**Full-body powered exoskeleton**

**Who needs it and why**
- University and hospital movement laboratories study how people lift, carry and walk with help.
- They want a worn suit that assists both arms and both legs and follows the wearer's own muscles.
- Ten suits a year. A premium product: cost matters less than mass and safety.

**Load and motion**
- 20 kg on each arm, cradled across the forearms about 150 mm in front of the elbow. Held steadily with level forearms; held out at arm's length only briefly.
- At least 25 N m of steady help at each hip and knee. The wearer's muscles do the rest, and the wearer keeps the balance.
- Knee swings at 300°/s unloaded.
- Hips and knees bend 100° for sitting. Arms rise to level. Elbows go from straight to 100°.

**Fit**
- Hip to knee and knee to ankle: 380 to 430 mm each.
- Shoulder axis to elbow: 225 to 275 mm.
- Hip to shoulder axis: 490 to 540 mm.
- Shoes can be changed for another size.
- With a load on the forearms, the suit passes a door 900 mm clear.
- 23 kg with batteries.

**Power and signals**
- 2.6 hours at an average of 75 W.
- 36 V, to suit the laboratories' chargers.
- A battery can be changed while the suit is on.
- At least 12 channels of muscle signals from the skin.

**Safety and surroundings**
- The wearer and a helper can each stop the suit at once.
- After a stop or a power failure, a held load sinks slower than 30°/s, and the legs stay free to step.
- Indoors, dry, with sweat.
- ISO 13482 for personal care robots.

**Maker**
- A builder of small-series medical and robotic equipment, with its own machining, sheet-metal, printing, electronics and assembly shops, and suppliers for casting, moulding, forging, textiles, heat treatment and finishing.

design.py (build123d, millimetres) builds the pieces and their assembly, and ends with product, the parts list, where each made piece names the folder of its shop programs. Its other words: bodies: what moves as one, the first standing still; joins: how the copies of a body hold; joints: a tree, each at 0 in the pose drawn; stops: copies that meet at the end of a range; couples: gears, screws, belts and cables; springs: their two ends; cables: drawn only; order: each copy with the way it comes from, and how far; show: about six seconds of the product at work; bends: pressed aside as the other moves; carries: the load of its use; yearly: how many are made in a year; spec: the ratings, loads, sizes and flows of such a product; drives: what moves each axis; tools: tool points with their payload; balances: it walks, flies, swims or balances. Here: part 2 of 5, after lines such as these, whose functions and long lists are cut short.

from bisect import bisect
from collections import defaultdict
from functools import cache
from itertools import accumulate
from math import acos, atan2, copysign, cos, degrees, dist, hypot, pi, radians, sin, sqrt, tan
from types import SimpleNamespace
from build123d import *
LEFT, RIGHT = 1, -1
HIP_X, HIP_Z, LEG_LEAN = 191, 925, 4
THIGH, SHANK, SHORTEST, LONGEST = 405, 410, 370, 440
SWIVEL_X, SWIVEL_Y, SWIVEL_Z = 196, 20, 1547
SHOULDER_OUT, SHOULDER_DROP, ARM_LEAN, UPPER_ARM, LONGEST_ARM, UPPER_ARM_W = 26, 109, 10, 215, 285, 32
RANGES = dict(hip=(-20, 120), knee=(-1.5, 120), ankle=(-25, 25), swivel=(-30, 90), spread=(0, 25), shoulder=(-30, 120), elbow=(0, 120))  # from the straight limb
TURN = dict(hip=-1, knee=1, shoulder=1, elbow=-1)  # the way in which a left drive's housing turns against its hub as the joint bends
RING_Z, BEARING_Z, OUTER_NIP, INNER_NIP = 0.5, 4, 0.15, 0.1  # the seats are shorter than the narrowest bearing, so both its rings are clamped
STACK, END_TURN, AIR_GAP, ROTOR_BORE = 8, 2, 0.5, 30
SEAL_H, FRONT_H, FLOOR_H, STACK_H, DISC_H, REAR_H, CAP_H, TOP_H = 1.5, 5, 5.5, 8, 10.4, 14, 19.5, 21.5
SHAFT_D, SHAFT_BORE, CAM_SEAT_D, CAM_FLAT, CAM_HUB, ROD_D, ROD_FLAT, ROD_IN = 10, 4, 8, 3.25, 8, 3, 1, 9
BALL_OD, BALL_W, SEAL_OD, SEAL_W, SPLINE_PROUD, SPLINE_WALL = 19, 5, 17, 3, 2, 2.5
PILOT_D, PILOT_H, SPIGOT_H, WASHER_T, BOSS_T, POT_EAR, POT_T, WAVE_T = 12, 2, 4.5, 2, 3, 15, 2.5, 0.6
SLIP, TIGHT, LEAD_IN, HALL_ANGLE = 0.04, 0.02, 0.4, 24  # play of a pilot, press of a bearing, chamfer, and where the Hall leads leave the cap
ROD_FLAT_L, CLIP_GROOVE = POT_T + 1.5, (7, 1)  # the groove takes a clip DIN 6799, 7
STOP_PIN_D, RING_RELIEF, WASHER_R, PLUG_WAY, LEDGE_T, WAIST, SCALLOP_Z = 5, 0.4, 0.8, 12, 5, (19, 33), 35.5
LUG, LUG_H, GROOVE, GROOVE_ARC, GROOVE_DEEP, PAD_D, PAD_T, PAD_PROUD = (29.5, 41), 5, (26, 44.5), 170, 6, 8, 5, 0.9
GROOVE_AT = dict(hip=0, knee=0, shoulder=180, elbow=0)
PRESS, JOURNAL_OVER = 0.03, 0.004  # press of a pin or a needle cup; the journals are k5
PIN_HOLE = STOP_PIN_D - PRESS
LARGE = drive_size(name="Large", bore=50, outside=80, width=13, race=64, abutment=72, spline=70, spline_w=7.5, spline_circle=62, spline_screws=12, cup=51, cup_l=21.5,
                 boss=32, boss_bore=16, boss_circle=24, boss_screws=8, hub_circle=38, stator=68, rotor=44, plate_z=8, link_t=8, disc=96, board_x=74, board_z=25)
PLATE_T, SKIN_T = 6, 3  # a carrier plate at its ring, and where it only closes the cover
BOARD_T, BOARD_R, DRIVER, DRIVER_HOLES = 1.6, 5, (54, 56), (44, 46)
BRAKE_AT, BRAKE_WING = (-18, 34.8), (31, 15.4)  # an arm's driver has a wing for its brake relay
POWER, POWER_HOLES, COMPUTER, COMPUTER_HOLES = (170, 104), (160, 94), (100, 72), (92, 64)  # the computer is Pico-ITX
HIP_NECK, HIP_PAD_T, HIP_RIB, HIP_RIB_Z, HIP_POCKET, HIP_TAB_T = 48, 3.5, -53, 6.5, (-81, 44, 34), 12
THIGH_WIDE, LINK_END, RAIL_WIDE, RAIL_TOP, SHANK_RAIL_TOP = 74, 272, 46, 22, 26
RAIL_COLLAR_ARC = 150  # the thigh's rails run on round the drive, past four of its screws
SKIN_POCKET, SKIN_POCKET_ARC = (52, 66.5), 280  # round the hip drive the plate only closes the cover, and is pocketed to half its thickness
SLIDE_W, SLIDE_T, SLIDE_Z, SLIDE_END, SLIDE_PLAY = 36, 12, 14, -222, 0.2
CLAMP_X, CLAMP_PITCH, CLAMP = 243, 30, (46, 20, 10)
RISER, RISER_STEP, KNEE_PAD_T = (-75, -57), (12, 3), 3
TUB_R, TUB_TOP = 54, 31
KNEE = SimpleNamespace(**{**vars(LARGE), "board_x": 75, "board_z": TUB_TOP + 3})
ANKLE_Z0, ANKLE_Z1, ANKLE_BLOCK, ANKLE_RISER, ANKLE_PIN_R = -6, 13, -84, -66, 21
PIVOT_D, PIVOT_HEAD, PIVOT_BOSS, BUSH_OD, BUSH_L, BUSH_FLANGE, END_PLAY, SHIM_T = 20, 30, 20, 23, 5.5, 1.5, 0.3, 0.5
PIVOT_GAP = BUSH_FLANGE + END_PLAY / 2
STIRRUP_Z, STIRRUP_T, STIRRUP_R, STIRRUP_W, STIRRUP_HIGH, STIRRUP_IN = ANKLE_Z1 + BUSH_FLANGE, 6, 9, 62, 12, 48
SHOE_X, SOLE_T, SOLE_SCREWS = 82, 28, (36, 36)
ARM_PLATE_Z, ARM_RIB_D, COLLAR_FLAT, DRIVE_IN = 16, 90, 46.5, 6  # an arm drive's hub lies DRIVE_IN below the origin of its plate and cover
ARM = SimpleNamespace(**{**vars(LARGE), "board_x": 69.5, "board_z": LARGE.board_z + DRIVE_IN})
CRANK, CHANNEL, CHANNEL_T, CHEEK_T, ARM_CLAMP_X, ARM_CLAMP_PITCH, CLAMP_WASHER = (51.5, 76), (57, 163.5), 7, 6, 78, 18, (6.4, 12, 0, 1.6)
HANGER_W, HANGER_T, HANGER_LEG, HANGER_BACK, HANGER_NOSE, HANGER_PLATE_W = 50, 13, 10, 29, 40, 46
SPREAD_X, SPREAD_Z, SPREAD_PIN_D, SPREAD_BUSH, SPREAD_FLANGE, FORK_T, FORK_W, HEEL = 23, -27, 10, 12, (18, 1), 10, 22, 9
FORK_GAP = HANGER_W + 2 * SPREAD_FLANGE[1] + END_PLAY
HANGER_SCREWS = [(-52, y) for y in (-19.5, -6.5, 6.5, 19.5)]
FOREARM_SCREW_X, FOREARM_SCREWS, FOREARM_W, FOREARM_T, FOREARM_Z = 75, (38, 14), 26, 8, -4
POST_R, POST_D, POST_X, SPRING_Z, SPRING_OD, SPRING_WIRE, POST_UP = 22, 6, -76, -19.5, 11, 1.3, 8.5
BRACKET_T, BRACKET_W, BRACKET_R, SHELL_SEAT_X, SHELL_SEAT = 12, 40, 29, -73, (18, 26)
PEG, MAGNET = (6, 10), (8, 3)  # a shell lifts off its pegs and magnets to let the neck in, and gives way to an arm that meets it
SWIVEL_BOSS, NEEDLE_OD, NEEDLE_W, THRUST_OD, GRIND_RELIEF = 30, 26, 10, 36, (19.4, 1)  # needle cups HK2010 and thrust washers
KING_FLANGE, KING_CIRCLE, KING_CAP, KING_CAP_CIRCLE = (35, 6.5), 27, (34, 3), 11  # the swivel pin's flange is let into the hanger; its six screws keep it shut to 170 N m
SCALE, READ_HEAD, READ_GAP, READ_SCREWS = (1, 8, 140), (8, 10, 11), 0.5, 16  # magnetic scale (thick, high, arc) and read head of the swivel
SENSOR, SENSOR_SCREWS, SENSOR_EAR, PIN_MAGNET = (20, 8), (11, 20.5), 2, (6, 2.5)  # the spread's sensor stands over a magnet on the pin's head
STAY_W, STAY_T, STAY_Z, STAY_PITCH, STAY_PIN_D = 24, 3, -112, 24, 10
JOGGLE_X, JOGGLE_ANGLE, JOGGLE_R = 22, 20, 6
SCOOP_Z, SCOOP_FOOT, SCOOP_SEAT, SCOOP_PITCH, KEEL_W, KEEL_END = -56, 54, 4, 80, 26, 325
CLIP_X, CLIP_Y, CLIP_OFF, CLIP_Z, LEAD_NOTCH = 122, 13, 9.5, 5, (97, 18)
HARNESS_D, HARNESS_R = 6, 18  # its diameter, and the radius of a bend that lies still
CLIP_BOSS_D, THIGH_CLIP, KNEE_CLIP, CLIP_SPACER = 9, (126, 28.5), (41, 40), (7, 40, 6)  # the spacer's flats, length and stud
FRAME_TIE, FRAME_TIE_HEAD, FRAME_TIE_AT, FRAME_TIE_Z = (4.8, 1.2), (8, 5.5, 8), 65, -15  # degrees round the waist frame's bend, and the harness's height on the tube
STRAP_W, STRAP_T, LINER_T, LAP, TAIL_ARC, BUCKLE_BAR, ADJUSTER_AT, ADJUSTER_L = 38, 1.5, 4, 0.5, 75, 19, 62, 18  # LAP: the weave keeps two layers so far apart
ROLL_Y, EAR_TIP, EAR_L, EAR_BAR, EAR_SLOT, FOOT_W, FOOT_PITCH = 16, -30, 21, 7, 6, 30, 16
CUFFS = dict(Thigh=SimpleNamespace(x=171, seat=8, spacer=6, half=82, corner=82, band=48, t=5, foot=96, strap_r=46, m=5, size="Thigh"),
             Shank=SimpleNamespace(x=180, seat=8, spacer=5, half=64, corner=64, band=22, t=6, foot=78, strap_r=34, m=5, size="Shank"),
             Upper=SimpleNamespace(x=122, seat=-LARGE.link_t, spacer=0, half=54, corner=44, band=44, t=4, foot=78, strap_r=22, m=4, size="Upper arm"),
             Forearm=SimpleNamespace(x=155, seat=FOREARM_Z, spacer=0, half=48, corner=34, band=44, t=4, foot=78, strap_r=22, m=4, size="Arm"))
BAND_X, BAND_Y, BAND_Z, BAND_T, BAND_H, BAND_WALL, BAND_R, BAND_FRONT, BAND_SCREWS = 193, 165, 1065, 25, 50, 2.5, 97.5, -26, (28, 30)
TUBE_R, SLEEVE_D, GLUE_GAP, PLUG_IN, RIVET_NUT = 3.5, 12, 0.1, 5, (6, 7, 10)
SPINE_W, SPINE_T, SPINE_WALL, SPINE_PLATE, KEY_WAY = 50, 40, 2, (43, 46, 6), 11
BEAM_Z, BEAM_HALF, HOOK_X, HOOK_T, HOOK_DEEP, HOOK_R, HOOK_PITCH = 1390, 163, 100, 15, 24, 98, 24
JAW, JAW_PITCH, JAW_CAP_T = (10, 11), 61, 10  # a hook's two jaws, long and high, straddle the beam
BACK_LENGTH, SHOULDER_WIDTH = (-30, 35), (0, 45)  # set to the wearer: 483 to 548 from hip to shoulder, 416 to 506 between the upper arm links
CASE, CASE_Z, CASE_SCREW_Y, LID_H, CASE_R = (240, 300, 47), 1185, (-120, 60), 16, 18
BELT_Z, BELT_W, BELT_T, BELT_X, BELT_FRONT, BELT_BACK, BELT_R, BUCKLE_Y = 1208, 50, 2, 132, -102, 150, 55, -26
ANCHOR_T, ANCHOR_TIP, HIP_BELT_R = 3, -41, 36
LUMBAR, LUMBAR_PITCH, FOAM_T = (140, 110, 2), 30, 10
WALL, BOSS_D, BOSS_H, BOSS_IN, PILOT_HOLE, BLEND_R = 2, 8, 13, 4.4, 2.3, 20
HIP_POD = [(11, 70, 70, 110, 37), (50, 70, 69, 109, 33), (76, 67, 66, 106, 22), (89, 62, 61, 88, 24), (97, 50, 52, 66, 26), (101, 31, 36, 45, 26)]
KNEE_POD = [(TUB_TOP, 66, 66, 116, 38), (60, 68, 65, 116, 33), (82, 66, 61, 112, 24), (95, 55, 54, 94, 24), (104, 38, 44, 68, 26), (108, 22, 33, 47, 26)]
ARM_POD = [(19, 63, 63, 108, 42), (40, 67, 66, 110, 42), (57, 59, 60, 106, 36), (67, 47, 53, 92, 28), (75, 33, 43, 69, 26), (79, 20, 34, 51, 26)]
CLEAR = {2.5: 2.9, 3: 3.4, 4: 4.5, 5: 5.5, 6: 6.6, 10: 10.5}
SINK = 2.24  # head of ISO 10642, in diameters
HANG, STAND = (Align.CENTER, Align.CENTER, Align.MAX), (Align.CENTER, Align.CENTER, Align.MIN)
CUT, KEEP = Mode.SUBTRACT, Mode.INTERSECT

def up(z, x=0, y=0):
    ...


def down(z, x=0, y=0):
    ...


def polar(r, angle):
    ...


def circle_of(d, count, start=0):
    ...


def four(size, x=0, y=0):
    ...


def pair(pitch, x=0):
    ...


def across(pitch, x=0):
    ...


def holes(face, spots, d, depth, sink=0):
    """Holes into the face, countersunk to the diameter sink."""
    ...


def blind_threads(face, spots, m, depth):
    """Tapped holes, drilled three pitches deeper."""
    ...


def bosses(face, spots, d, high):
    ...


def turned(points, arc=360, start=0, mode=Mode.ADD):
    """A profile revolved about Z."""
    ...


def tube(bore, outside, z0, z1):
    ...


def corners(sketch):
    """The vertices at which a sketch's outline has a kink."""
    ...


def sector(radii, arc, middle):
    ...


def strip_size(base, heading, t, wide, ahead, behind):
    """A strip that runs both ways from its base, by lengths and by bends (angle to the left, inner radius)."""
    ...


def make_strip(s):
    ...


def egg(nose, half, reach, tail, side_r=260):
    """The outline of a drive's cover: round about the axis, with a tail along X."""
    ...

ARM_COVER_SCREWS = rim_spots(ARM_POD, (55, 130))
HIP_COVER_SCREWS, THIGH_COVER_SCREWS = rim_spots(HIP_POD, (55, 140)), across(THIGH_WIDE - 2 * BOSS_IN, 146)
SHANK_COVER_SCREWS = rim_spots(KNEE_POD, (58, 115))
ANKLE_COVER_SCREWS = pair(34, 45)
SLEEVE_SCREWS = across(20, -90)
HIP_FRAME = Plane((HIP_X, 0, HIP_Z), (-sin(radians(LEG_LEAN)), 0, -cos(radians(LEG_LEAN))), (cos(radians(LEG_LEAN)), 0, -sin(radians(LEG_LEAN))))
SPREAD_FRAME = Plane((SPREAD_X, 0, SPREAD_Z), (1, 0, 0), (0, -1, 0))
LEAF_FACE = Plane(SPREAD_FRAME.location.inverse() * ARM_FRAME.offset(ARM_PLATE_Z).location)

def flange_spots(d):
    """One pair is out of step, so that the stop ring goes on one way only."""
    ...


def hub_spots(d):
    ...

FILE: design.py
def rotor_shaft_profile():
    bore, seat, journal, collar, disc, c = SHAFT_BORE / 2, (CAM_SEAT_D - SLIP) / 2, (SHAFT_D + JOURNAL_OVER) / 2, SHAFT_D / 2 + 1.2, (ROTOR_BORE - SLIP) / 2, 0.3
    tip, end, front, back = -CAM_HUB - 2.5, REAR_H + BALL_W, FRONT_H + BALL_W, REAR_H + FRONT_H + BALL_W - DISC_H
    root, flank = CLIP_GROOVE[0] / 2, -CAM_HUB - CLIP_GROOVE[1]
    groove = [(seat, flank), (root, flank), (root, -CAM_HUB), (seat, -CAM_HUB)]
    return [(bore, tip), (seat, tip, c), *groove, (seat, 0), (journal, 0, c), (journal, front), (collar, front), (collar, DISC_H), (disc, DISC_H, c), (disc, back, c),
            (collar, back), (collar, REAR_H), (journal, REAR_H), (journal, end, c), (bore, end)]


def make_rotor_shaft():
    with BuildPart() as shaft:
        turned(rotor_shaft_profile())
        with Locations(up(-1, CAM_FLAT + 1)):
            Box(2, CAM_SEAT_D, 2 * CAM_HUB, align=HANG, mode=CUT)
    return shaft.part


def rod_length(d):
    return d.face_z + TOP_H + POT_T - (d.cup_z + SPIGOT_H - ROD_IN)


def make_sensor_rod(d):
    """Carries the hub's angle through the rotor shaft to the potentiometer; the long, narrow gap round it keeps the grease in."""
    with BuildPart() as rod:
        Cylinder(ROD_D / 2, rod_length(d), align=HANG)
        with Locations((ROD_FLAT + 1, 0)):
            Box(2, ROD_D, ROD_FLAT_L, align=HANG, mode=CUT)
    return rod.part


def make_stop_ring(joint, side):
    """Clamps the output bearing's outer ring; its lug is as much shorter than the link's groove as the joint may turn."""
    first, last = RANGES[joint]
    arc, middle = GROOVE_ARC - (last - first), GROOVE_AT[joint] - side * TURN[joint] * (first + last) / 2
    with BuildPart() as ring:
        with BuildSketch(up(RING_Z)) as plan:
            Circle(LARGE.flange / 2)
            Circle(LARGE.abutment / 2 - 1, mode=CUT)
            add(sector(LUG, arc + 12, middle))
            fillet([v for v in corners(plan.sketch_local) if hypot(v.X, v.Y) > LUG[0] + 1], 3.5)
        extrude(amount=BEARING_Z - RING_Z)
        extrude(up(RING_Z) * sector(LUG, arc, middle), -RING_Z - LUG_H)
        holes(up(BEARING_Z), [(0, 0)], LARGE.abutment, RING_RELIEF)  # clears the bearing's seal
        holes(down(RING_Z), flange_spots(LARGE), CLEAR[3], BEARING_Z, 3 * SINK)
    return ring.part


def make_stop_pad():
    with BuildPart() as pad:
        Cylinder(PAD_D / 2, PAD_T, align=STAND)
    return pad.part


def make_board(size, hole_pitch, hole):
    with BuildPart() as board:
        with BuildSketch():
            RectangleRounded(*size, BOARD_R)
        extrude(amount=BOARD_T)
        holes(up(BOARD_T), four(hole_pitch), hole, BOARD_T)
    return board.part


def make_driver_board():
    return make_board(DRIVER, DRIVER_HOLES, 2.7)


def make_arm_driver_board():
    with BuildPart() as board:
        with BuildSketch() as outline:
            RectangleRounded(*DRIVER, BOARD_R)
            Rectangle(*(side / 2 for side in DRIVER), align=(Align.MAX, Align.MIN))
            with Locations(BRAKE_AT):
                Rectangle(*BRAKE_WING)
            fillet(corners(outline.sketch_local), 2)
        extrude(amount=BOARD_T)
        holes(up(BOARD_T), four(DRIVER_HOLES), 2.7, BOARD_T)
    return board.part


def make_power_board():
    return make_board(POWER, POWER_HOLES, 3.2)


# ---------------------------------------------------------------- links
def pad_spots(joint):
    places = [Rot(0, 0, GROOVE_AT[joint] + way * GROOVE_ARC / 2) * Pos(sum(LUG) / 2, way * (PAD_D / 2 - PAD_PROUD)) for way in (-1, 1)]
    return [(place.position.X, place.position.Y) for place in places]


def hub_seat(joint, z=0, pad=0):
    """Pilot and screw holes for a hub, and the groove for the stop ring's lug with a nest for a pad at each end. A leg's link is thicker by its pad."""
    holes(up(z), [(0, 0)], PILOT_D, PILOT_H + 1)
    holes(down(z - LARGE.link_t - pad), hub_spots(LARGE), CLEAR[5], LARGE.link_t + pad, 5 * SINK)
    with BuildSketch(up(z)) as groove:
        for arc, middle in [(GROOVE_ARC, 0)] + [(36, 124), (36, -124)] * (not pad):  # the two short ones only lighten an arm's link
            add(sector(GROOVE, arc, GROOVE_AT[joint] + middle))
        fillet(corners(groove.sketch_local), 3.3)
        with Locations(*pad_spots(joint)):
            Circle(PAD_D / 2 + 0.05)
    extrude(groove.sketch, -GROOVE_DEEP, mode=CUT)


def drive_seat(d, deeper=0):
    """Bore and threads for a gear housing, and the threads for its driver."""
    holes(down(d.plate_z - deeper), [(0, 0)], d.body, 30)
    blind_threads(down(d.plate_z - deeper), flange_spots(d), 3, PLATE_T)
    blind_threads(up(d.board_z - deeper), four(DRIVER_HOLES, d.board_x), 2.5, 5.5)


def slide_bar(start):
    """The slotted bar that slides in the link above."""
    first, last = (CLAMP_X + way * CLAMP_PITCH / 2 - limb for way, limb in ((-1, LONGEST), (1, SHORTEST)))
    with BuildSketch(up(SLIDE_Z)) as bar:
        with Locations(((start + SLIDE_END) / 2, 0)):
            RectangleRounded(start - SLIDE_END, SLIDE_W - SLIDE_PLAY, 4)
        with Locations(((first + last) / 2, 0)):
            SlotCenterToCenter(last - first - 0.5, CLEAR[6], mode=CUT)
    extrude(bar.sketch, SLIDE_T)


def cuff_spots(cuff, x=None):
    return four((cuff.foot - 14, FOOT_PITCH), cuff.x if x is None else x)


# The waist frame's outer face as the leaning hip link sees it; X points down
FRAME_FACE = Plane(HIP_FRAME.location.inverse() * Plane((BAND_X, 0, BAND_Z), (0, 0, -1), (1, 0, 0)).location)
HUB_PAD_R, REBATE_X = LARGE.hub_circle / 2 + 7.5, BAND_H / 2 + 1


def hub_pad(start, wide, thick):
    """Thickens a leg's link from its neck to the hub's screws."""
    with BuildSketch(up(-LARGE.link_t)) as pad:
        Circle(HUB_PAD_R)
        Rectangle(-start, wide, align=(Align.MAX, Align.CENTER))
        fillet([v for v in corners(pad.sketch_local) if v.X > start + 1], 12)
    extrude(pad.sketch, -thick)


def hip_link_blank():
    top = round(FRAME_FACE.origin.X - BAND_H / 2)
    with BuildPart() as link:
        with BuildSketch() as outline:
            Circle(LARGE.disc / 2)
            Rectangle(-top, HIP_NECK, align=(Align.MAX, Align.CENTER))
            fillet([v for v in corners(outline.sketch_local) if v.X > top + 1], 8)
        extrude(amount=-LARGE.link_t)
        hub_pad(top, HIP_NECK, HIP_PAD_T)
        with BuildSketch(up(0, HIP_RIB)):
            Rectangle(HIP_RIB - top, HIP_NECK, align=(Align.MAX, Align.CENTER))
        extrude(amount=HIP_RIB_Z)
        fillet(link.edges().filter_by(Axis.Z).group_by(Axis.X)[0], 8)
        with BuildSketch(up(HIP_RIB_Z, HIP_POCKET[0])):
            RectangleRounded(*HIP_POCKET[1:], 7)
        extrude(amount=-HIP_RIB_Z - LARGE.link_t, mode=CUT)
        hub_seat("hip", pad=HIP_PAD_T)
    return link.part


def make_hip_link():
    """Its head is faced on both sides to the upright waist frame."""
    with BuildPart() as link:
        add(hip_link_blank())
        with Locations(FRAME_FACE), Locations((REBATE_X, 0, -HIP_TAB_T), (REBATE_X, 0, HIP_TAB_T)):
            Box(2 * BAND_H, 2 * HIP_NECK, HIP_TAB_T, align=(Align.MAX, Align.CENTER, Align.MIN), mode=CUT)
        holes(FRAME_FACE.offset(HIP_TAB_T), four(BAND_SCREWS[::-1]), CLEAR[6], HIP_TAB_T)
    return link.part


def make_thigh_plate():
    z, rail_start, ring_r = LARGE.plate_z, LARGE.body / 2 - 2, LARGE.flange / 2 + 1
    clips = across(2 * THIGH_CLIP[1], THIGH_CLIP[0])  # outside the rails; the front one takes the harness's clip
    with BuildPart() as plate:
        with BuildSketch(up(z)) as outline:
            add(Face(egg(*HIP_POD[0][1:])))
            with Locations((LINK_END / 2, 0)):
                Rectangle(LINK_END, THIGH_WIDE)
            fillet(corners(outline.sketch_local), 9)
        extrude(amount=SKIN_T)
        with BuildSketch(up(z)) as spine:
            Circle(ring_r)
            with Locations((LINK_END / 2, 0)):
                Rectangle(LINK_END, RAIL_WIDE + 6)
            fillet([v for v in corners(spine.sketch_local) if v.X < LINK_END / 2], 9)
        extrude(amount=PLATE_T)
        with BuildSketch(up(z)) as rails:
            with Locations(*across(RAIL_WIDE / 2 + 3 + SLIDE_W / 2, (rail_start + LINK_END) / 2)):
                Rectangle(LINK_END - rail_start, RAIL_WIDE / 2 + 3 - SLIDE_W / 2)
            add(sector((LARGE.body / 2, ring_r), RAIL_COLLAR_ARC, 0))
            with Locations(*clips):
                Circle(CLIP_BOSS_D / 2)
            fillet([v for v in corners(rails.sketch_local) if rail_start < v.X < LINK_END / 2], 9)
        extrude(amount=RAIL_TOP - z)
        bosses(up(RAIL_TOP), four(DRIVER_HOLES, LARGE.board_x), 5.5, LARGE.board_z - RAIL_TOP)
        blind_threads(up(RAIL_TOP), clips, 4, 7.5)
        drive_seat(LARGE)
        with BuildSketch(up(SLIDE_Z, 88), up(SLIDE_Z, CUFFS["Thigh"].x)):
            RectangleRounded(68, SLIDE_W - 2, 7)
        extrude(amount=2 - PLATE_T, mode=CUT)
        with BuildSketch(up(z + SKIN_T)) as pocket:
            add(sector(SKIN_POCKET, SKIN_POCKET_ARC, 180))
            with Locations(*HIP_COVER_SCREWS):
                Circle(BOSS_D / 2 + WALL, mode=CUT)
            fillet(corners(pocket.sketch_local), 3)
        extrude(amount=-SKIN_T / 2, mode=CUT)
        holes(down(z), pair(CLAMP_PITCH, CLAMP_X), CLEAR[6], PLATE_T)
        holes(down(z), cuff_spots(CUFFS["Thigh"]), 5, PLATE_T)
        holes(down(z), HIP_COVER_SCREWS, CLEAR[3], SKIN_T, 6)  # the hip link sweeps over these heads
        holes(down(z), THIGH_COVER_SCREWS, CLEAR[3], SKIN_T)
    return plate.part


def make_thigh_slide():
    with BuildPart() as slide:
        with BuildSketch() as outline:
            Circle(LARGE.disc / 2)
            with Locations((RISER[0] / 2, 0)):
                Rectangle(-RISER[0], SLIDE_W - SLIDE_PLAY)
            fillet([v for v in corners(outline.sketch_local) if v.X > RISER[1]], 12)
        extrude(amount=-LARGE.link_t)
        with BuildSketch(up(0, sum(RISER) / 2)) as riser:
            Rectangle(RISER[1] - RISER[0], SLIDE_W - SLIDE_PLAY)
            fillet(riser.vertices().group_by(Axis.X)[-1], 4)
        extrude(amount=SLIDE_Z)
        slide_bar(RISER[1])
        with Locations(up(SLIDE_Z + SLIDE_T, RISER[1])):  # the heads of the shank cover's screws pass over this step
            Box(2 * RISER_STEP[0], SLIDE_W, RISER_STEP[1], align=HANG, mode=CUT)
        hub_pad(RISER[0], SLIDE_W - SLIDE_PLAY, KNEE_PAD_T)
        hub_seat("knee", pad=KNEE_PAD_T)
        holes(down(SLIDE_Z), SLEEVE_SCREWS, CLEAR[3], SLIDE_T)
    return slide.part


def make_shank_bar():
    z, flange_z, tail = LARGE.plate_z, TUB_TOP - SKIN_T, KNEE_POD[0][3]
    clips = across(2 * KNEE_CLIP[1], KNEE_CLIP[0])  # the front one takes the spacer of the harness's clip
    with BuildPart() as bar:
        with BuildSketch(up(z)) as tub:
            Circle(TUB_R)
            edge = [(0, DRIVER[1] / 2), (tail - 14, DRIVER[1] / 2), (tail + 6, RAIL_WIDE / 2 - 1), (LINK_END, RAIL_WIDE / 2 - 1)]
            Polygon(*[(x, -y) for x, y in edge], *edge[::-1], align=None)
            fillet([v for v in corners(tub.sketch_local) if v.X < LINK_END - 1], 9)
        extrude(amount=flange_z - z)
        with Locations(up(SHANK_RAIL_TOP, tail + 4 + LINK_END / 2)):
            Box(LINK_END, 2 * RAIL_WIDE, 20, align=STAND, mode=CUT)
        with BuildSketch(up(flange_z)):
            add(Face(egg(*KNEE_POD[0][1:])))
        extrude(amount=SKIN_T)
        holes(up(TUB_TOP), [(0, 0)], 2 * TUB_R - 5, TUB_TOP - SLIDE_Z)
        with BuildSketch(up(SLIDE_Z)):
            with Locations((LINK_END, 0)):
                Rectangle(2 * LINK_END, SLIDE_W)
            with Locations((KNEE.board_x, 0)):
                RectangleRounded(DRIVER_HOLES[0] - 9, DRIVER[1] - 7, 6.5)
        extrude(amount=TUB_TOP, mode=CUT)
        with BuildSketch(up(z)):  # windows
            with Locations(*pair(40, 97)):
                RectangleRounded(34, SLIDE_W - 8, 7)
            with Locations((CUFFS["Shank"].x, 0)):
                RectangleRounded(48, SLIDE_W - 12, 7)
        extrude(amount=PLATE_T, mode=CUT)
        bosses(up(TUB_TOP), four(DRIVER_HOLES, KNEE.board_x), 5.5, KNEE.board_z - TUB_TOP)
        bosses(up(TUB_TOP), clips, CLIP_BOSS_D, KNEE.board_z - TUB_TOP)
        holes(up(KNEE.board_z), clips, 4, KNEE.board_z - flange_z)
        drive_seat(KNEE)
        holes(down(z), pair(CLAMP_PITCH, CLAMP_X), CLEAR[6], PLATE_T)
        holes(down(z), cuff_spots(CUFFS["Shank"]), 5, PLATE_T)
        holes(up(TUB_TOP), SHANK_COVER_SCREWS, CLEAR[3], SKIN_T)
    return bar.part


def make_shank_slide():
    with BuildPart() as slide:
        with BuildSketch(up(ANKLE_Z0)):
            Circle((SLIDE_W - SLIDE_PLAY) / 2)
            with Locations((ANKLE_BLOCK / 2, 0)):
                Rectangle(-ANKLE_BLOCK, SLIDE_W - SLIDE_PLAY)
        extrude(amount=ANKLE_Z1 - ANKLE_Z0)
        with BuildSketch(up(ANKLE_Z1, (ANKLE_BLOCK + ANKLE_RISER) / 2)) as riser:
            Rectangle(ANKLE_RISER - ANKLE_BLOCK, SLIDE_W - SLIDE_PLAY)
            fillet(riser.vertices().group_by(Axis.X)[-1], 4)
        extrude(amount=SLIDE_Z - ANKLE_Z1)
        slide_bar(ANKLE_RISER)
        with BuildSketch(up(ANKLE_Z0, ANKLE_BLOCK + 30)):
            RectangleRounded(52, SLIDE_W - 9, 7)
        extrude(amount=PIVOT_BOSS - 5, mode=CUT)
        holes(up(ANKLE_Z1), [(0, 0)], BUSH_OD, PIVOT_BOSS)
        holes(up(ANKLE_Z1), [(-ANKLE_PIN_R, 0)], PIN_HOLE, PIVOT_BOSS)
    return slide.part


def make_clamp_plate():
    with BuildPart() as plate:
        with BuildSketch():
            RectangleRounded(*CLAMP[:2], 4)
        extrude(amount=CLAMP[2])
        holes(up(CLAMP[2]), pair(CLAMP_PITCH), 6, CLAMP[2])
    return plate.part


PIVOT_L, SWIVEL_L = PIVOT_BOSS + 2 * PIVOT_GAP, SWIVEL_BOSS + 2 * PIVOT_GAP
PIVOT_TOP, PIVOT_KEY = PIVOT_L + 2.5, (12, 5)  # a hexagon socket holds the pin while its screw is tightened
ANKLE_WAVE_T = PIVOT_L - (ANKLE_Z1 - ANKLE_Z0) - 2 * BUSH_FLANGE - SHIM_T  # a wave spring takes up the ankle's end play and keeps the shoe from dropping


def pivot_pin_profile():
    shank = (PIVOT_D - 0.06) / 2
    return [(5, 0), (shank, 0, LEAD_IN), (shank, PIVOT_L), (PIVOT_HEAD / 2, PIVOT_L), (PIVOT_HEAD / 2, PIVOT_TOP, 0.8), (5, PIVOT_TOP)]


def make_pivot_pin():
    with BuildPart() as pin:
        turned(pivot_pin_profile())
        with BuildSketch(up(PIVOT_TOP)):
            RegularPolygon(PIVOT_KEY[0] / 2, 6, major_radius=False)
        extrude(amount=-PIVOT_KEY[1], mode=CUT)
    return pin.part


KING_SCREWS, KING_CAP_SCREWS = circle_of(KING_CIRCLE, 6, 30), circle_of(KING_CAP_CIRCLE, 3)


def swivel_pin_profile(stock=0):
    """With stock, the pin as turned, before its relief is cut."""
    shank, root, flank, rim = PIVOT_D / 2 + stock, GRIND_RELIEF[0] / 2, GRIND_RELIEF[1], (KING_FLANGE[0] - SLIP) / 2
    neck = [(shank, 0)] if stock else [(root, 0), (root, flank), (shank, flank)]
    return [(0, -KING_FLANGE[1]), (rim, -KING_FLANGE[1], LEAD_IN), (rim, 0, LEAD_IN), *neck, (shank, SWIVEL_L, LEAD_IN + stock), (0, SWIVEL_L)]


def make_swivel_pin():
    with BuildPart() as pin:
        turned(swivel_pin_profile())
        holes(up(0), KING_SCREWS, 5, KING_FLANGE[1])
        blind_threads(up(SWIVEL_L), KING_CAP_SCREWS, 4, 8.5)
    return pin.part


def swivel_cap_profile():
    return [(0, 0), (KING_CAP[0] / 2, 0), (KING_CAP[0] / 2, KING_CAP[1], 0.8), (0, KING_CAP[1])]


def make_swivel_cap():  # it carries the arm's weight and no moment
    with BuildPart() as cap:
        turned(swivel_cap_profile())
        holes(up(KING_CAP[1]), KING_CAP_SCREWS, CLEAR[4], KING_CAP[1], 4 * SINK)
    return cap.part


def needle_spacer_profile():
    bore, r, long = PIVOT_D / 2 + 1, NEEDLE_OD / 2 - 0.1, SWIVEL_BOSS - 2 * NEEDLE_W
    return [(bore, 0), (r, 0, LEAD_IN), (r, long, LEAD_IN), (bore, long)]


def make_needle_spacer():  # keeps the swivel's two needle cups apart
    with BuildPart() as spacer:
        turned(needle_spacer_profile())
    return spacer.part


def stop_slot(r, pin, first, last):
    """An arc slot whose ends a pin meets at the two angles."""
    play = 0.3 / r * 180 / pi * 0.9
    return SlotArc(Edge.make_circle(r, start_angle=first + play, end_angle=last - play), pin + 0.6, mode=Mode.PRIVATE)


STIRRUP_TOP = HIP_FRAME.from_local_coords((THIGH + SHANK, 0, STIRRUP_Z))
STIRRUP_BEND = 90 - LEG_LEAN
STIRRUP_LEG = (STIRRUP_TOP.Z - STIRRUP_HIGH - STIRRUP_T - STIRRUP_R * (1 - sin(radians(LEG_LEAN)))) / cos(radians(LEG_LEAN))
STIRRUP_FOOT = STIRRUP_TOP.X - STIRRUP_LEG * sin(radians(LEG_LEAN)) - STIRRUP_R * cos(radians(LEG_LEAN)) - STIRRUP_IN


def stirrup_leg():
    with BuildSketch() as leg:
        Circle(STIRRUP_W / 2)
        with Locations((STIRRUP_LEG / 2, 0)):
            Rectangle(STIRRUP_LEG, STIRRUP_W)
        Circle(CLEAR[10] / 2, mode=CUT)
        add(stop_slot(ANKLE_PIN_R, STOP_PIN_D, *(180 + end for end in RANGES["ankle"])), mode=CUT)
    return leg.sketch


def make_stirrup():
    """Leads the load from the ankle into the sole."""
    bend_axis = Axis((STIRRUP_LEG, 0, -STIRRUP_R), (0, 1, 0))
    sole = Plane(Pos(bend_axis.position) * Rot(0, STIRRUP_BEND, 0) * Pos(0, 0, STIRRUP_R))
    with BuildPart() as stirrup:
        extrude(stirrup_leg(), STIRRUP_T)
        with BuildSketch(Plane.YZ.offset(STIRRUP_LEG)):
            Rectangle(STIRRUP_W, STIRRUP_T, align=(Align.CENTER, Align.MIN))
        revolve(axis=bend_axis, revolution_arc=STIRRUP_BEND)
        with BuildSketch(sole):
            Rectangle(STIRRUP_FOOT, STIRRUP_W, align=(Align.MIN, Align.CENTER))
        extrude(amount=STIRRUP_T)
        holes(sole.offset(STIRRUP_T), four(SOLE_SCREWS, STIRRUP_FOOT + STIRRUP_IN - SHOE_X), 5, STIRRUP_T)
        holes(up(STIRRUP_T), ANKLE_COVER_SCREWS, CLEAR[3], STIRRUP_T)
    return stirrup.part


def make_arm_plate(joint):
    """Carries an arm drive and closes its cover."""
    z, tail = ARM_PLATE_Z, ARM_POD[0][3]
    way, rib_w = (1, FOREARM_W) if joint == "elbow" else (-1, HANGER_W + 4)
    with BuildPart() as plate:
        with BuildSketch(up(z)):
            add(Face(egg(*ARM_POD[0][1:])))
        extrude(amount=SKIN_T)
        with BuildSketch(up(z)) as ribs:
            Circle(ARM_RIB_D / 2)
            with Locations((way * tail / 2, 0)):
                Rectangle(tail, rib_w)
            RectangleRounded(ARM.board_x - DRIVER_HOLES[0] / 2 + 7, DRIVER[1], 5, align=(Align.MIN, Align.CENTER))
            add(Face(egg(*(size - WALL - 0.4 for size in ARM_POD[0][1:]))), mode=KEEP)
            fillet([v for v in corners(ribs.sketch_local) if hypot(v.X, v.Y) < ARM_RIB_D / 2 + 12], 3.5)
        extrude(amount=PLATE_T)
        bosses(up(z), four(DRIVER_HOLES, ARM.board_x), 5.5, ARM.board_z - DRIVE_IN - z)
        with BuildSketch(up(z)) as collar:  # a ribbed collar, with a flat that clocks the hanger's leaf or the forearm bar
            Circle(ARM.body / 2 + 2.5)
            with Locations(*flange_spots(ARM)):
                Circle(4.2)
            with Locations((way * (COLLAR_FLAT - 0.05) / 2, 0)):
                RectangleRounded(COLLAR_FLAT - 0.05, HANGER_W - 5, 3)
            fillet(corners(collar.sketch_local), 3.5)
        extrude(amount=ARM.plate_z - DRIVE_IN - z)
        if joint == "elbow":
            holes(down(z), four(FOREARM_SCREWS, FOREARM_SCREW_X), 5, PLATE_T)
            with BuildSketch(up(z)):  # the stop button's lead is laid into one of these notches
                with Locations(*across(2 * LEAD_NOTCH[1], LEAD_NOTCH[0] + 10)):
                    SlotCenterToCenter(20, 7)
            extrude(amount=SKIN_T, mode=CUT)
        else:
            holes(down(z), HANGER_SCREWS, CLEAR[5], PLATE_T)
        drive_seat(ARM, DRIVE_IN)
        holes(down(z), ARM_COVER_SCREWS, CLEAR[3], SKIN_T)
    return plate.part


def make_upper_arm_link():
    """Cranked into a channel, in which the slide runs."""
    low, wide, travel = -DRIVE_IN - LARGE.link_t, UPPER_ARM_W + 2 * CHEEK_T, LONGEST_ARM - UPPER_ARM
    with BuildPart() as link:
        with BuildSketch(up(-DRIVE_IN)) as outline:
            Circle(LARGE.disc / 2)
            Rectangle(CRANK[1], wide, align=(Align.MIN, Align.CENTER))
            fillet([v for v in corners(outline.sketch_local) if v.X < CRANK[0]], 8)
        extrude(amount=-LARGE.link_t)
        with BuildSketch(up(-DRIVE_IN, CRANK[0])):
            Rectangle(CHANNEL[1] - CRANK[0], wide, align=(Align.MIN, Align.CENTER))
        extrude(amount=DRIVE_IN + CHANNEL_T)
        with BuildSketch(up(0, CHANNEL[0])):
            RectangleRounded(CHANNEL[1], UPPER_ARM_W, 3.5, align=(Align.MIN, Align.CENTER))
        extrude(amount=low, mode=CUT)
        with BuildSketch(up(0, ARM_CLAMP_X + travel / 2)):
            SlotCenterToCenter(ARM_CLAMP_PITCH + travel - 0.5, CLEAR[6])
        extrude(amount=CHANNEL_T, mode=CUT)
        hub_seat("shoulder", -DRIVE_IN)
        holes(up(CHANNEL_T), across(2 * CLIP_Y, CLIP_X), 4, CHANNEL_T)
    return link.part


def make_upper_arm_slide():
    """Carries the upper cuff and the elbow's hub; its origin lies on the elbow's axis."""
    cuff = CUFFS["Upper"]
    with BuildPart() as slide:
        with BuildSketch() as outline:
            Circle(LARGE.disc / 2)
            RectangleRounded(UPPER_ARM - CHANNEL[0] - 0.5, UPPER_ARM_W - SLIDE_PLAY, 4, align=(Align.MAX, Align.CENTER))
            fillet(corners(outline.sketch_local), 3.5)
            with Locations((cuff.x - UPPER_ARM, 0)):
                SlotOverall(cuff.foot - 26, 14, mode=CUT)
        extrude(amount=-LARGE.link_t)
        hub_seat("elbow")
        holes(up(0), pair(ARM_CLAMP_PITCH, ARM_CLAMP_X - UPPER_ARM), 6, LARGE.link_t)
        holes(up(0), cuff_spots(cuff, cuff.x - UPPER_ARM), cuff.m, LARGE.link_t)
    return slide.part


def make_forearm_bar():
    cuff, top = CUFFS["Forearm"], ARM_PLATE_Z + DRIVE_IN
    start, knee, end = COLLAR_FLAT, ARM_POD[0][3] - 4, cuff.x + cuff.foot / 2
    with BuildPart() as bar:
        with BuildSketch(Plane.XZ) as side:
            Polygon((start, top), (start, top - 10), (knee - 1, top - 10), (knee + 11, FOREARM_Z), (end, FOREARM_Z), (end, FOREARM_Z + FOREARM_T),
                    (knee + 15, FOREARM_Z + FOREARM_T), (knee + 3, top), align=None)
            fillet([v for v in side.vertices() if start + 1 < v.X < end - 1], 7)
        extrude(amount=FOREARM_W / 2, both=True)
        holes(up(top), four(FOREARM_SCREWS, FOREARM_SCREW_X), CLEAR[5], 10)
        holes(down(FOREARM_Z), cuff_spots(cuff), 4, FOREARM_T + 1)
    return bar.part

def stay_blank(length, eye):
    """A stay steadies the cuffs on the inner side of the elbow."""
    with BuildSketch(mode=Mode.PRIVATE) as blank:
        SlotCenterPoint(((length + STAY_PITCH / 2) / 2, 0), (0, 0), STAY_W)
        Circle(eye / 2, mode=CUT)
        with Locations(*pair(STAY_PITCH, length)):
            Circle(CLEAR[3] / 2, mode=CUT)
    return blank.sketch


UPPER_STAY_L, STAY_EYE = UPPER_ARM - CUFFS["Upper"].x, STAY_PIN_D + 0.5
JOGGLE = STAY_Z - CUFFS["Upper"].seat + 2 * (CUFFS["Upper"].half + CUFFS["Upper"].t)
JOGGLE_L = (JOGGLE - (2 * JOGGLE_R + STAY_T) * (1 - cos(radians(JOGGLE_ANGLE)))) / sin(radians(JOGGLE_ANGLE))


def make_upper_stay():
    """Joggled out to the wider cuff."""
    runs = [JOGGLE_X, (-JOGGLE_ANGLE, JOGGLE_R), JOGGLE_L, (JOGGLE_ANGLE, JOGGLE_R), UPPER_STAY_L]
    with BuildPart() as stay:
        add(make_strip(strip_size((0, -STAY_T / 2), 0, STAY_T, 2 * STAY_W, runs, [STAY_W])), rotation=(90, 0, 0))
        extrude(stay_blank(UPPER_STAY_L, STAY_EYE), 2 * JOGGLE, both=True, mode=KEEP)
    return stay.part


def make_forearm_stay():
    with BuildPart() as stay:
        extrude(stay_blank(CUFFS["Forearm"].x, CLEAR[4]), -STAY_T)
    return stay.part


def stay_pivot_profile():
    long, head = STAY_T + 1.5, 1.5
    return [(2, 0), (STAY_PIN_D / 2, 0, 0.3), (STAY_PIN_D / 2, long), (STAY_W / 2 - 2, long), (STAY_W / 2 - 2, long + head, 1), (2, long + head)]


def make_stay_pivot():
    with BuildPart() as pivot:
        turned(stay_pivot_profile())
    return pivot.part


READ_X = BRACKET_R + SCALE[0] + READ_GAP + READ_HEAD[0] / 2
SENSOR_SPOTS = [(x, SENSOR_SCREWS[1]) for x, _ in pair(SENSOR_SCREWS[0])]
FORK_FACES = {side: Plane(SPREAD_FRAME.location * Rot(0, 90 + 90 * side, 0)).offset(FORK_GAP / 2 + FORK_T) for side in (LEFT, RIGHT)}  # the one that looks to the back


def make_hanger():
    """A fork under the swivel; its origin lies on the swivel's axis."""
    with BuildPart() as hanger:
        with BuildSketch() as outline:
            with Locations((-HANGER_BACK, 0)):
                RectangleRounded(HANGER_BACK + HANGER_NOSE, HANGER_PLATE_W, 14, align=(Align.MIN, Align.CENTER))
            with Locations((SPREAD_X, 0)):
                Rectangle(FORK_W, FORK_GAP + 2 * FORK_T)
            fillet([v for v in corners(outline.sketch_local) if abs(v.Y) < FORK_GAP / 2], 8)
        extrude(amount=-HANGER_T)
        with Locations(*across(FORK_GAP + FORK_T, SPREAD_X)):
            Box(FORK_W, FORK_T, FORK_W / 2 - SPREAD_Z, align=HANG)
        holes(up(0), [(0, 0)], *KING_FLANGE)
        holes(down(-HANGER_T), KING_SCREWS, CLEAR[5], HANGER_T, 5 * SINK)
        blind_threads(up(0), across(READ_SCREWS, READ_X), 2.5, 5.5)
        for face in FORK_FACES.values():
            blind_threads(face, SENSOR_SPOTS, 2.5, 5.5)
        holes(up(0), [(-POST_R, 0)], POST_D, HANGER_T)
        holes(SPREAD_FRAME.offset(FORK_GAP), [(0, 0)], SPREAD_BUSH, 2 * FORK_GAP)
    return hanger.part


SET_SCREW_FACE = Plane((-HEEL, 0, 0), (0, 1, 0), (-1, 0, 0))


def make_hanger_leaf():
    """Hinges the shoulder drive outward in the fork; the two flats on its head meet the fork at the ends of the range."""
    head, spread = -SPREAD_Z - HANGER_T, RANGES["spread"][1]
    on_leg = lambda x, z: tuple(LEAF_FACE.from_local_coords((x, 0, z)))[:2]
    tipped = lambda x: tuple(Vector(x, head).rotate(Axis.Z, -spread))[:2]
    neck = [on_leg(-COLLAR_FLAT - 22, z) for z in (-HANGER_LEG, 0)]
    with BuildPart() as leaf:
        with BuildSketch() as side:
            Polygon((-1, head), (-HEEL, head), (-HEEL, -4), neck[0], on_leg(-COLLAR_FLAT, -HANGER_LEG), on_leg(-COLLAR_FLAT, 0), neck[1], tipped(HEEL), tipped(1), align=None)
            fillet([side.vertices().sort_by_distance(corner)[0] for corner in (*neck, (-HEEL, -4))], 6.5)
        extrude(amount=HANGER_W / 2, both=True)
        holes(up(HANGER_W / 2), [(0, 0)], SPREAD_PIN_D, HANGER_W)
        holes(LEAF_FACE, HANGER_SCREWS, 5, HANGER_LEG)
        holes(SET_SCREW_FACE, [(0, 0)], 3, HEEL)  # a set screw takes the pin round with the leaf
    return leaf.part


SPREAD_PIN_L = FORK_GAP + 2 * FORK_T + END_PLAY


def make_spread_pin():
    r, root, flank, end = (SPREAD_PIN_D - SLIP) / 2, CLIP_GROOVE[0] / 2, -SPREAD_PIN_L - CLIP_GROOVE[1], -SPREAD_PIN_L - 3.4
    return make_round([(0, end), (r, end, LEAD_IN), (r, flank), (root, flank), (root, -SPREAD_PIN_L), (r, -SPREAD_PIN_L), (r, 0), (7.5, 0), (7.5, 2, 0.8), (0, 2)])


def shell_spots(side):
    """On a swivel bracket: a peg, two magnets and a peg."""
    return [(x, side * y) for x, y in four(SHELL_SEAT, SHELL_SEAT_X)]


def make_swivel_bracket(side):
    reach, spots = SWIVEL_X - HOOK_X + HOOK_T / 2 + 1, shell_spots(side)
    first, last = sorted(180 - side * end for end in RANGES["swivel"])
    with BuildPart() as bracket:
        with BuildSketch() as outline:
            Circle(BRACKET_R)
            with Locations((-reach / 2, 0)):
                Rectangle(reach, BRACKET_W)
            fillet(corners(outline.sketch_local), 7)
        extrude(amount=BRACKET_T)
        bosses(up(0), [(0, 0)], 2 * BRACKET_R - 2, SWIVEL_BOSS / 2)
        bosses(up(0), [(0, 0)], THRUST_OD, SWIVEL_BOSS)
        holes(down(0), [(0, 0)], NEEDLE_OD - PRESS, SWIVEL_BOSS)
        with BuildSketch():
            add(stop_slot(POST_R, POST_D, first, last))
        extrude(amount=POST_UP - PIVOT_GAP + 1, mode=CUT)
        holes(down(0), [(POST_X, 0)], POST_D, BRACKET_T)
        holes(down(0), across(HOOK_PITCH, HOOK_X - SWIVEL_X), CLEAR[6], BRACKET_T)
        holes(up(BRACKET_T), spots[::3], PEG[0] + 0.5, BRACKET_T)
        holes(up(BRACKET_T), spots[1:3], MAGNET[0] + 0.1, MAGNET[1])
    return bracket.part


def spring_post_profile():
    r = (POST_D + PRESS) / 2
    return [(0, SPRING_Z - 3), (r, SPRING_Z - 3, LEAD_IN), (r, SPRING_Z - 1), (r - 1, SPRING_Z - 1), (r - 1, SPRING_Z + 1), (r, SPRING_Z + 1), (r, POST_UP, LEAD_IN), (0, POST_UP)]


def make_spring_post():
    with BuildPart() as post:
        turned(spring_post_profile())
    return post.part


SPRING_L, SPRING_FREE, SPRING_COILS, SPRING_TENSION = -POST_R - POST_X - POST_D, 44, 29, 9  # close-wound, with an initial tension in N


def make_return_spring():  # a tension spring whose hooks lie in the grooves of the two posts
    with BuildPart() as spring:
        turned(tube(SPRING_OD - 2 * SPRING_WIRE, SPRING_OD, 0, SPRING_L))
    return spring.part


# ---------------------------------------------------------------- cuffs: Z along the limb, X toward the link, Y to the back
def u_size(half, corner, t, wide, tip):
    """A U that is open to the front and ends at y = tip; half and corner are its inner sizes."""
    back = [(180, half)] if corner == half else [(90, corner), 2 * (half - corner), (90, corner)]
    return strip_size((half + t / 2, 0), 90, t, wide, [ROLL_Y, *back, ROLL_Y - tip], [-tip])


def band_size(limb):
    c = CUFFS[limb]
    return u_size(c.half, c.corner, c.t, c.band, EAR_TIP + EAR_L - 5)


def liner_size(limb):
    c = CUFFS[limb]
    return u_size(c.half - LINER_T, c.corner - LINER_T, LINER_T, c.band, EAR_TIP + EAR_BAR + EAR_SLOT)


def ear(tip, strap_w):
    """A slotted ear, round whose bar a strap is sewn; X points to the back."""
    with BuildSketch(mode=Mode.PRIVATE) as plate:
        with Locations((tip + EAR_L / 2, 0)):
            RectangleRounded(EAR_L, strap_w + 2 * EAR_BAR, 4)
        with Locations((tip + EAR_BAR + EAR_SLOT / 2, 0)):
            RectangleRounded(EAR_SLOT, strap_w + 2, 1, mode=CUT)
    return plate.sketch


def cuff_foot(limb):
    return RectangleRounded(FOOT_W, CUFFS[limb].foot, 5, mode=Mode.PRIVATE)


def cuff_keel():
    return SlotCenterToCenter(SCOOP_PITCH, KEEL_W, rotation=90, mode=Mode.PRIVATE)


def make_cuff(limb):
    c = CUFFS[limb]
    with BuildPart() as cuff:
        add(make_strip(band_size(limb)))
        with BuildSketch(Plane.YZ.offset(c.half), Plane.YZ.offset(-c.half - c.t)):
            add(ear(EAR_TIP, STRAP_W))
        with BuildSketch(Plane.YZ.offset(c.half)):
            add(cuff_foot(limb))
        extrude(amount=c.t)
        holes(Plane((c.half, 0, 0), (0, 0, 1), (-1, 0, 0)), cuff_spots(c, 0), CLEAR[c.m], c.t, c.m * SINK)
        if not c.spacer:
            holes(Plane((-c.half - c.t, 0, 0), (0, 0, 1), (-1, 0, 0)), pair(STAY_PITCH), 3, c.t)
        if limb == "Forearm":  # a keel carries the scoop
            with BuildSketch(Plane.XZ.offset(-SCOOP_FOOT)):
                add(cuff_keel())
            extrude(amount=c.t)
            holes(Plane((0, SCOOP_FOOT, 0), (0, 0, 1), (0, 1, 0)), pair(SCOOP_PITCH), 4, c.t)
    return cuff.part


def make_cuff_block(limb):
    """Sets a leg's cuff off from its link, so that the strap passes between them."""
    c = CUFFS[limb]
    with BuildPart() as block:
        with BuildSketch():
            add(cuff_foot(limb), rotation=90)
            RectangleRounded(c.foot - 30, FOOT_W - 14, 5, mode=CUT)
        extrude(amount=-c.spacer)
        holes(up(0), cuff_spots(c, 0), CLEAR[6], c.spacer)
    return block.part


def make_band(r, thick, wide, arc):
    with BuildPart() as band:
        turned(tube(2 * r, 2 * (r + thick), -wide / 2, wide / 2), arc)
    return band.part


def ladder(t, way):
    """The runs of a strap round a buckle's bar and down onto itself, and how far they bring it back."""
    run, rise = polar(1, 30)
    flat = (t * (5 * run - 3) - LAP) / rise
    return [(way * 210, t), flat, (-way * 30, 3 * t)], 5 * t * rise + flat * run


def strap_size(x, t, tip, r, wide):
    """Looped round the bar of an ear whose outer face lies at x, and sewn to itself with bar tacks as far as the slide; it turns to the front, runs through the buckle and lies back as a free tail."""
    (turn, back), front, lining, flat, crease = ladder(STRAP_T, 1), x - r - BUCKLE_BAR, r - STRAP_T - LAP, 1.2 * STRAP_T, 6
    meets = atan2(flat, lining - crease) + acos((r - t - STRAP_T - crease) / hypot(flat, lining - crease))
    return strip_size((x + STRAP_T / 2, tip + EAR_BAR / 2), -90, STRAP_T, wide, [EAR_BAR / 2, (-90, r), front, *turn, front - back, (TAIL_ARC, r + STRAP_T + LAP)],
                      [EAR_BAR / 2, (180, t / 2), EAR_BAR + (lining - crease) * sin(meets) - flat * cos(meets), (-degrees(meets), crease), flat, (degrees(ADJUSTER_L / 2 / r) - ADJUSTER_AT, lining)])


def cuff_strap_size(limb):
    c = CUFFS[limb]
    return strap_size(c.half + c.t, c.t, EAR_TIP, c.strap_r, STRAP_W)


def make_strap(limb):
    return make_strip(cuff_strap_size(limb))


def make_liner(limb):
    return make_strip(liner_size(limb))


def ladder_locks(at, t, wide):
    """Two cheeks; between them, at each end, a bar for the strap and a lip that pinches its tail."""
    with Locations(*across(wide + 4)):
        Box(2 * at + 13 * t, 3, 4 * t, align=STAND)
    with Locations(up(2 * t)), Locations(*pair(2 * at)):
        Cylinder(t - SLIP, wide + 2, rotation=(90, 0, 0))
    with Locations(up(2 * t + LAP)), Locations(*pair(2 * at + 11 * t)):
        Box(2 * t, wide + 2, 2 * t - LAP, align=STAND)


def make_buckle(wide):  # its two halves, which part for the limb, are drawn as one
    with BuildPart() as buckle:
        Box(2 * BUCKLE_BAR - 5 * STRAP_T, wide + 7, 8, align=STAND)
        chamfer(buckle.edges().group_by(Axis.Z)[-1], 1.5)
        ladder_locks(BUCKLE_BAR, STRAP_T, wide)
        holes(up(8), across(wide + 14), 18, 8)
        with Locations(up(8, 10)):
            Box(0.8, wide + 8, 1, align=HANG, mode=CUT)
    return buckle.part


def make_adjuster(limb):
    """A contoured slide that holds the strap's tail."""
    r = CUFFS[limb].strap_r
    arc, inner, outer = degrees(ADJUSTER_L / (r + STRAP_T)), r - 2 * STRAP_T, r + 2 * STRAP_T + LAP
    with BuildPart() as adjuster:
        turned(tube(2 * inner - 3, 2 * outer + 4, -STRAP_W / 2 - 3.5, STRAP_W / 2 + 3.5), arc, -arc / 2)
        turned(tube(2 * inner, 2 * outer, -STRAP_W / 2 - 0.5, STRAP_W / 2 + 0.5), mode=CUT)
        for start in (-0.32, 0.1):
            turned(tube(r, 4 * r, -STRAP_W / 2 - 0.5, STRAP_W / 2 + 0.5), 0.22 * arc, start * arc, CUT)
    return adjuster.part


# ---------------------------------------------------------------- trunk
def box_section(wide, high, wall):
    with BuildSketch(mode=Mode.PRIVATE) as section:
        RectangleRounded(wide, high, TUBE_R)
        RectangleRounded(wide - 2 * wall, high - 2 * wall, TUBE_R - wall, mode=CUT)
    return section.sketch


def sleeve_holes(face):
    """Four screws pass the near wall, into sleeves that are set in through the far one."""
    holes(face, four(BAND_SCREWS), CLEAR[6], BAND_WALL)
    holes(face.offset(BAND_WALL - BAND_T), four(BAND_SCREWS), SLEEVE_D, BAND_WALL)


SPINE_SEAT = Plane((0, BAND_Y, 0), (1, 0, 0), (0, 1, 0))
HIP_SEATS = {side: Plane((side * BAND_X, 0, 0), (0, 1, 0), (side, 0, 0)) for side in (LEFT, RIGHT)}
ANCHOR_SCREWS = across(BAND_SCREWS[1], -BAND_SCREWS[0] / 2)
ON_FRAME = ((BAND_T + HARNESS_D) / 2, FRAME_TIE_Z)
FRAME_TIES = {side: Pos(side * (BAND_X - BAND_T / 2 - BAND_R), BAND_Y - BAND_T / 2 - BAND_R, BAND_Z) * Rot(0, 0, 90 - side * (90 - FRAME_TIE_AT)) * Pos(BAND_R, 0) * Rot(90, 0, 0)
              for side in (LEFT, RIGHT)}


def make_waist_frame():
    x, y = BAND_X - BAND_T / 2, BAND_Y - BAND_T / 2
    with BuildPart() as frame:
        with BuildLine() as middle:
            FilletPolyline((x, BAND_FRONT), (x, y), (-x, y), (-x, BAND_FRONT), radius=BAND_R)
        with BuildSketch(Plane((x, BAND_FRONT, 0), (1, 0, 0), (0, 1, 0))):
            add(box_section(BAND_T, BAND_H, BAND_WALL))
        sweep(path=middle.line)
        for face in (SPINE_SEAT, *HIP_SEATS.values()):
            sleeve_holes(face)
    return frame.part


def frame_sleeve_profile():
    r, long = (SLEEVE_D - GLUE_GAP) / 2, BAND_T - BAND_WALL
    return [(3, 0), (r, 0, LEAD_IN), (r, long, LEAD_IN), (3, long)]


def make_frame_sleeve():
    """The nut inside a tube: it clamps the near wall and is bonded into the far one."""
    with BuildPart() as sleeve:
        turned(frame_sleeve_profile())
    return sleeve.part


def make_belt_anchor():
    """Lies inside the waist frame's end and holds a half of the hip belt; X points to the back."""
    with BuildPart() as anchor:
        with BuildSketch():
            RectangleRounded(-2 * BAND_FRONT, BAND_H - 6, 5)
            add(ear(ANCHOR_TIP, BELT_W))
        extrude(amount=ANCHOR_T / 2, both=True)
        holes(up(ANCHOR_T / 2), ANCHOR_SCREWS, CLEAR[6], ANCHOR_T)
    return anchor.part


def hip_belt_size():
    return strap_size(BAND_X - BAND_T, ANCHOR_T, ANCHOR_TIP, HIP_BELT_R, BELT_W)


def make_hip_belt():
    return make_strip(hip_belt_size())


def hip_pad_size():
    r = BAND_R - BAND_T / 2
    half = lambda way: [BAND_X - BAND_T - r, (way * 90, r - FOAM_T), BAND_Y - BAND_T - r + BAND_FRONT - 1]
    return strip_size((0, BAND_Y - BAND_T - FOAM_T / 2), 180, FOAM_T, BAND_H, half(1), half(-1))


def make_hip_pad():
    return make_strip(hip_pad_size())


SPINE_L = BEAM_Z + BACK_LENGTH[1] - BAND_Z + BAND_H + PLUG_IN
SPINE_FRONT, SPINE_BACK = Plane.XZ, Plane((0, SPINE_T, 0), (-1, 0, 0), (0, 1, 0))  # on both, Y points up
SPINE_SLOTS, SPINE_SLOT_L = [(x, BEAM_Z - BAND_Z + sum(BACK_LENGTH) / 2) for x, _ in pair(BAND_SCREWS[0])], BACK_LENGTH[1] - BACK_LENGTH[0] + BAND_SCREWS[1] - 0.5
LUMBAR_NUTS = [(x, BELT_Z - BAND_Z) for x, _ in pair(LUMBAR_PITCH)]
CASE_NUTS = [(x, CASE_Z - y - BAND_Z) for x, _ in pair(LUMBAR_PITCH) for y in CASE_SCREW_Y]


def make_spine():
    """The beam's screws slide in two slots of its front wall; a key reaches all screws through its back wall."""
    with BuildPart() as spine:
        with BuildSketch(up(-BAND_H / 2, 0, SPINE_T / 2)):
            add(box_section(SPINE_W, SPINE_T, SPINE_WALL))
        extrude(amount=SPINE_L)
        for face, wide, nuts in ((SPINE_FRONT, CLEAR[6], LUMBAR_NUTS), (SPINE_BACK, KEY_WAY, CASE_NUTS)):
            holes(face, four(BAND_SCREWS), wide, SPINE_WALL)
            holes(face, nuts, RIVET_NUT[0], SPINE_WALL, RIVET_NUT[1])
            with BuildSketch(face):
                with Locations(*SPINE_SLOTS):
                    SlotCenterToCenter(SPINE_SLOT_L, wide, rotation=90)
            extrude(amount=-SPINE_WALL, mode=CUT)
    return spine.part


def make_spine_plate():
    """Lies inside the spine, and spreads four screws' pull to its side walls."""
    with BuildPart() as plate:
        with BuildSketch():
            RectangleRounded(*SPINE_PLATE[:2], 3)
        extrude(amount=SPINE_PLATE[2])
        holes(up(SPINE_PLATE[2]), four(BAND_SCREWS), CLEAR[6], SPINE_PLATE[2])
    return plate.part


WIDTH_STOPS = [HOOK_X + end + way * (HOOK_T / 2 + 2.8) for end, way in zip(SHOULDER_WIDTH, (-1, 1))]  # a screw's head ends a hook's travel each way


def make_shoulder_beam():
    with BuildPart() as beam:
        with BuildSketch(Plane((0, 0, -BAND_T / 2), (0, 1, 0), (1, 0, 0))):
            add(box_section(BAND_H, BAND_T, BAND_WALL))
        extrude(amount=BEAM_HALF, both=True)
        sleeve_holes(up(0))
        holes(up(0), [spot for x in WIDTH_STOPS for spot in pair(2 * x)], PILOT_HOLE + 0.1, BAND_WALL)
    return beam.part


HOOK_TOP = SWIVEL_Z + PIVOT_GAP - BEAM_Z
HOOK_REACH = BAND_Y - BAND_T - SWIVEL_Y


def make_shoulder_hook():
    """Arches from the beam over the shoulder; X points forward, Y up."""
    low, tip, deep = -BAND_H / 2 - JAW[1], HOOK_REACH + BRACKET_W / 2, HOOK_DEEP
    with BuildPart() as hook:
        with BuildSketch(up(-HOOK_T / 2)) as side:
            Polygon((-JAW[0], low), (deep / 2, low), (deep, 0), (deep, HOOK_TOP - deep), (tip, HOOK_TOP - deep), (tip, HOOK_TOP), (0, HOOK_TOP), (0, -low), (-JAW[0], -low), align=None)
            for corner, r in (((0, HOOK_TOP), HOOK_R), ((deep, HOOK_TOP - deep), HOOK_R - deep), ((deep / 2, low), 4), ((deep, 0), 40), ((tip, HOOK_TOP - deep), 6), ((0, -low), 4)):
                fillet(side.vertices().sort_by_distance(corner)[0], r)
            RectangleRounded(BAND_T, BAND_H + SLIDE_PLAY, TUBE_R - 0.2, align=(Align.MAX, Align.CENTER), mode=CUT)
        extrude(amount=HOOK_T)
        blind_threads(Plane((-JAW[0], 0, 0), (0, 1, 0), (-1, 0, 0)), pair(JAW_PITCH), 6, 12)
        blind_threads(Plane((HOOK_REACH, HOOK_TOP, 0), (1, 0, 0), (0, 1, 0)), pair(HOOK_PITCH), 6, 14.5)
    return hook.part


def make_hook_cap():
    """Draws a hook onto the beam."""
    with BuildPart() as cap:
        with BuildSketch():
            RectangleRounded(HOOK_T, BAND_H + 2 * JAW[1] + 2, 4)
        extrude(amount=JAW_CAP_T)
        holes(up(JAW_CAP_T), across(JAW_PITCH), CLEAR[6], JAW_CAP_T)
    return cap.part
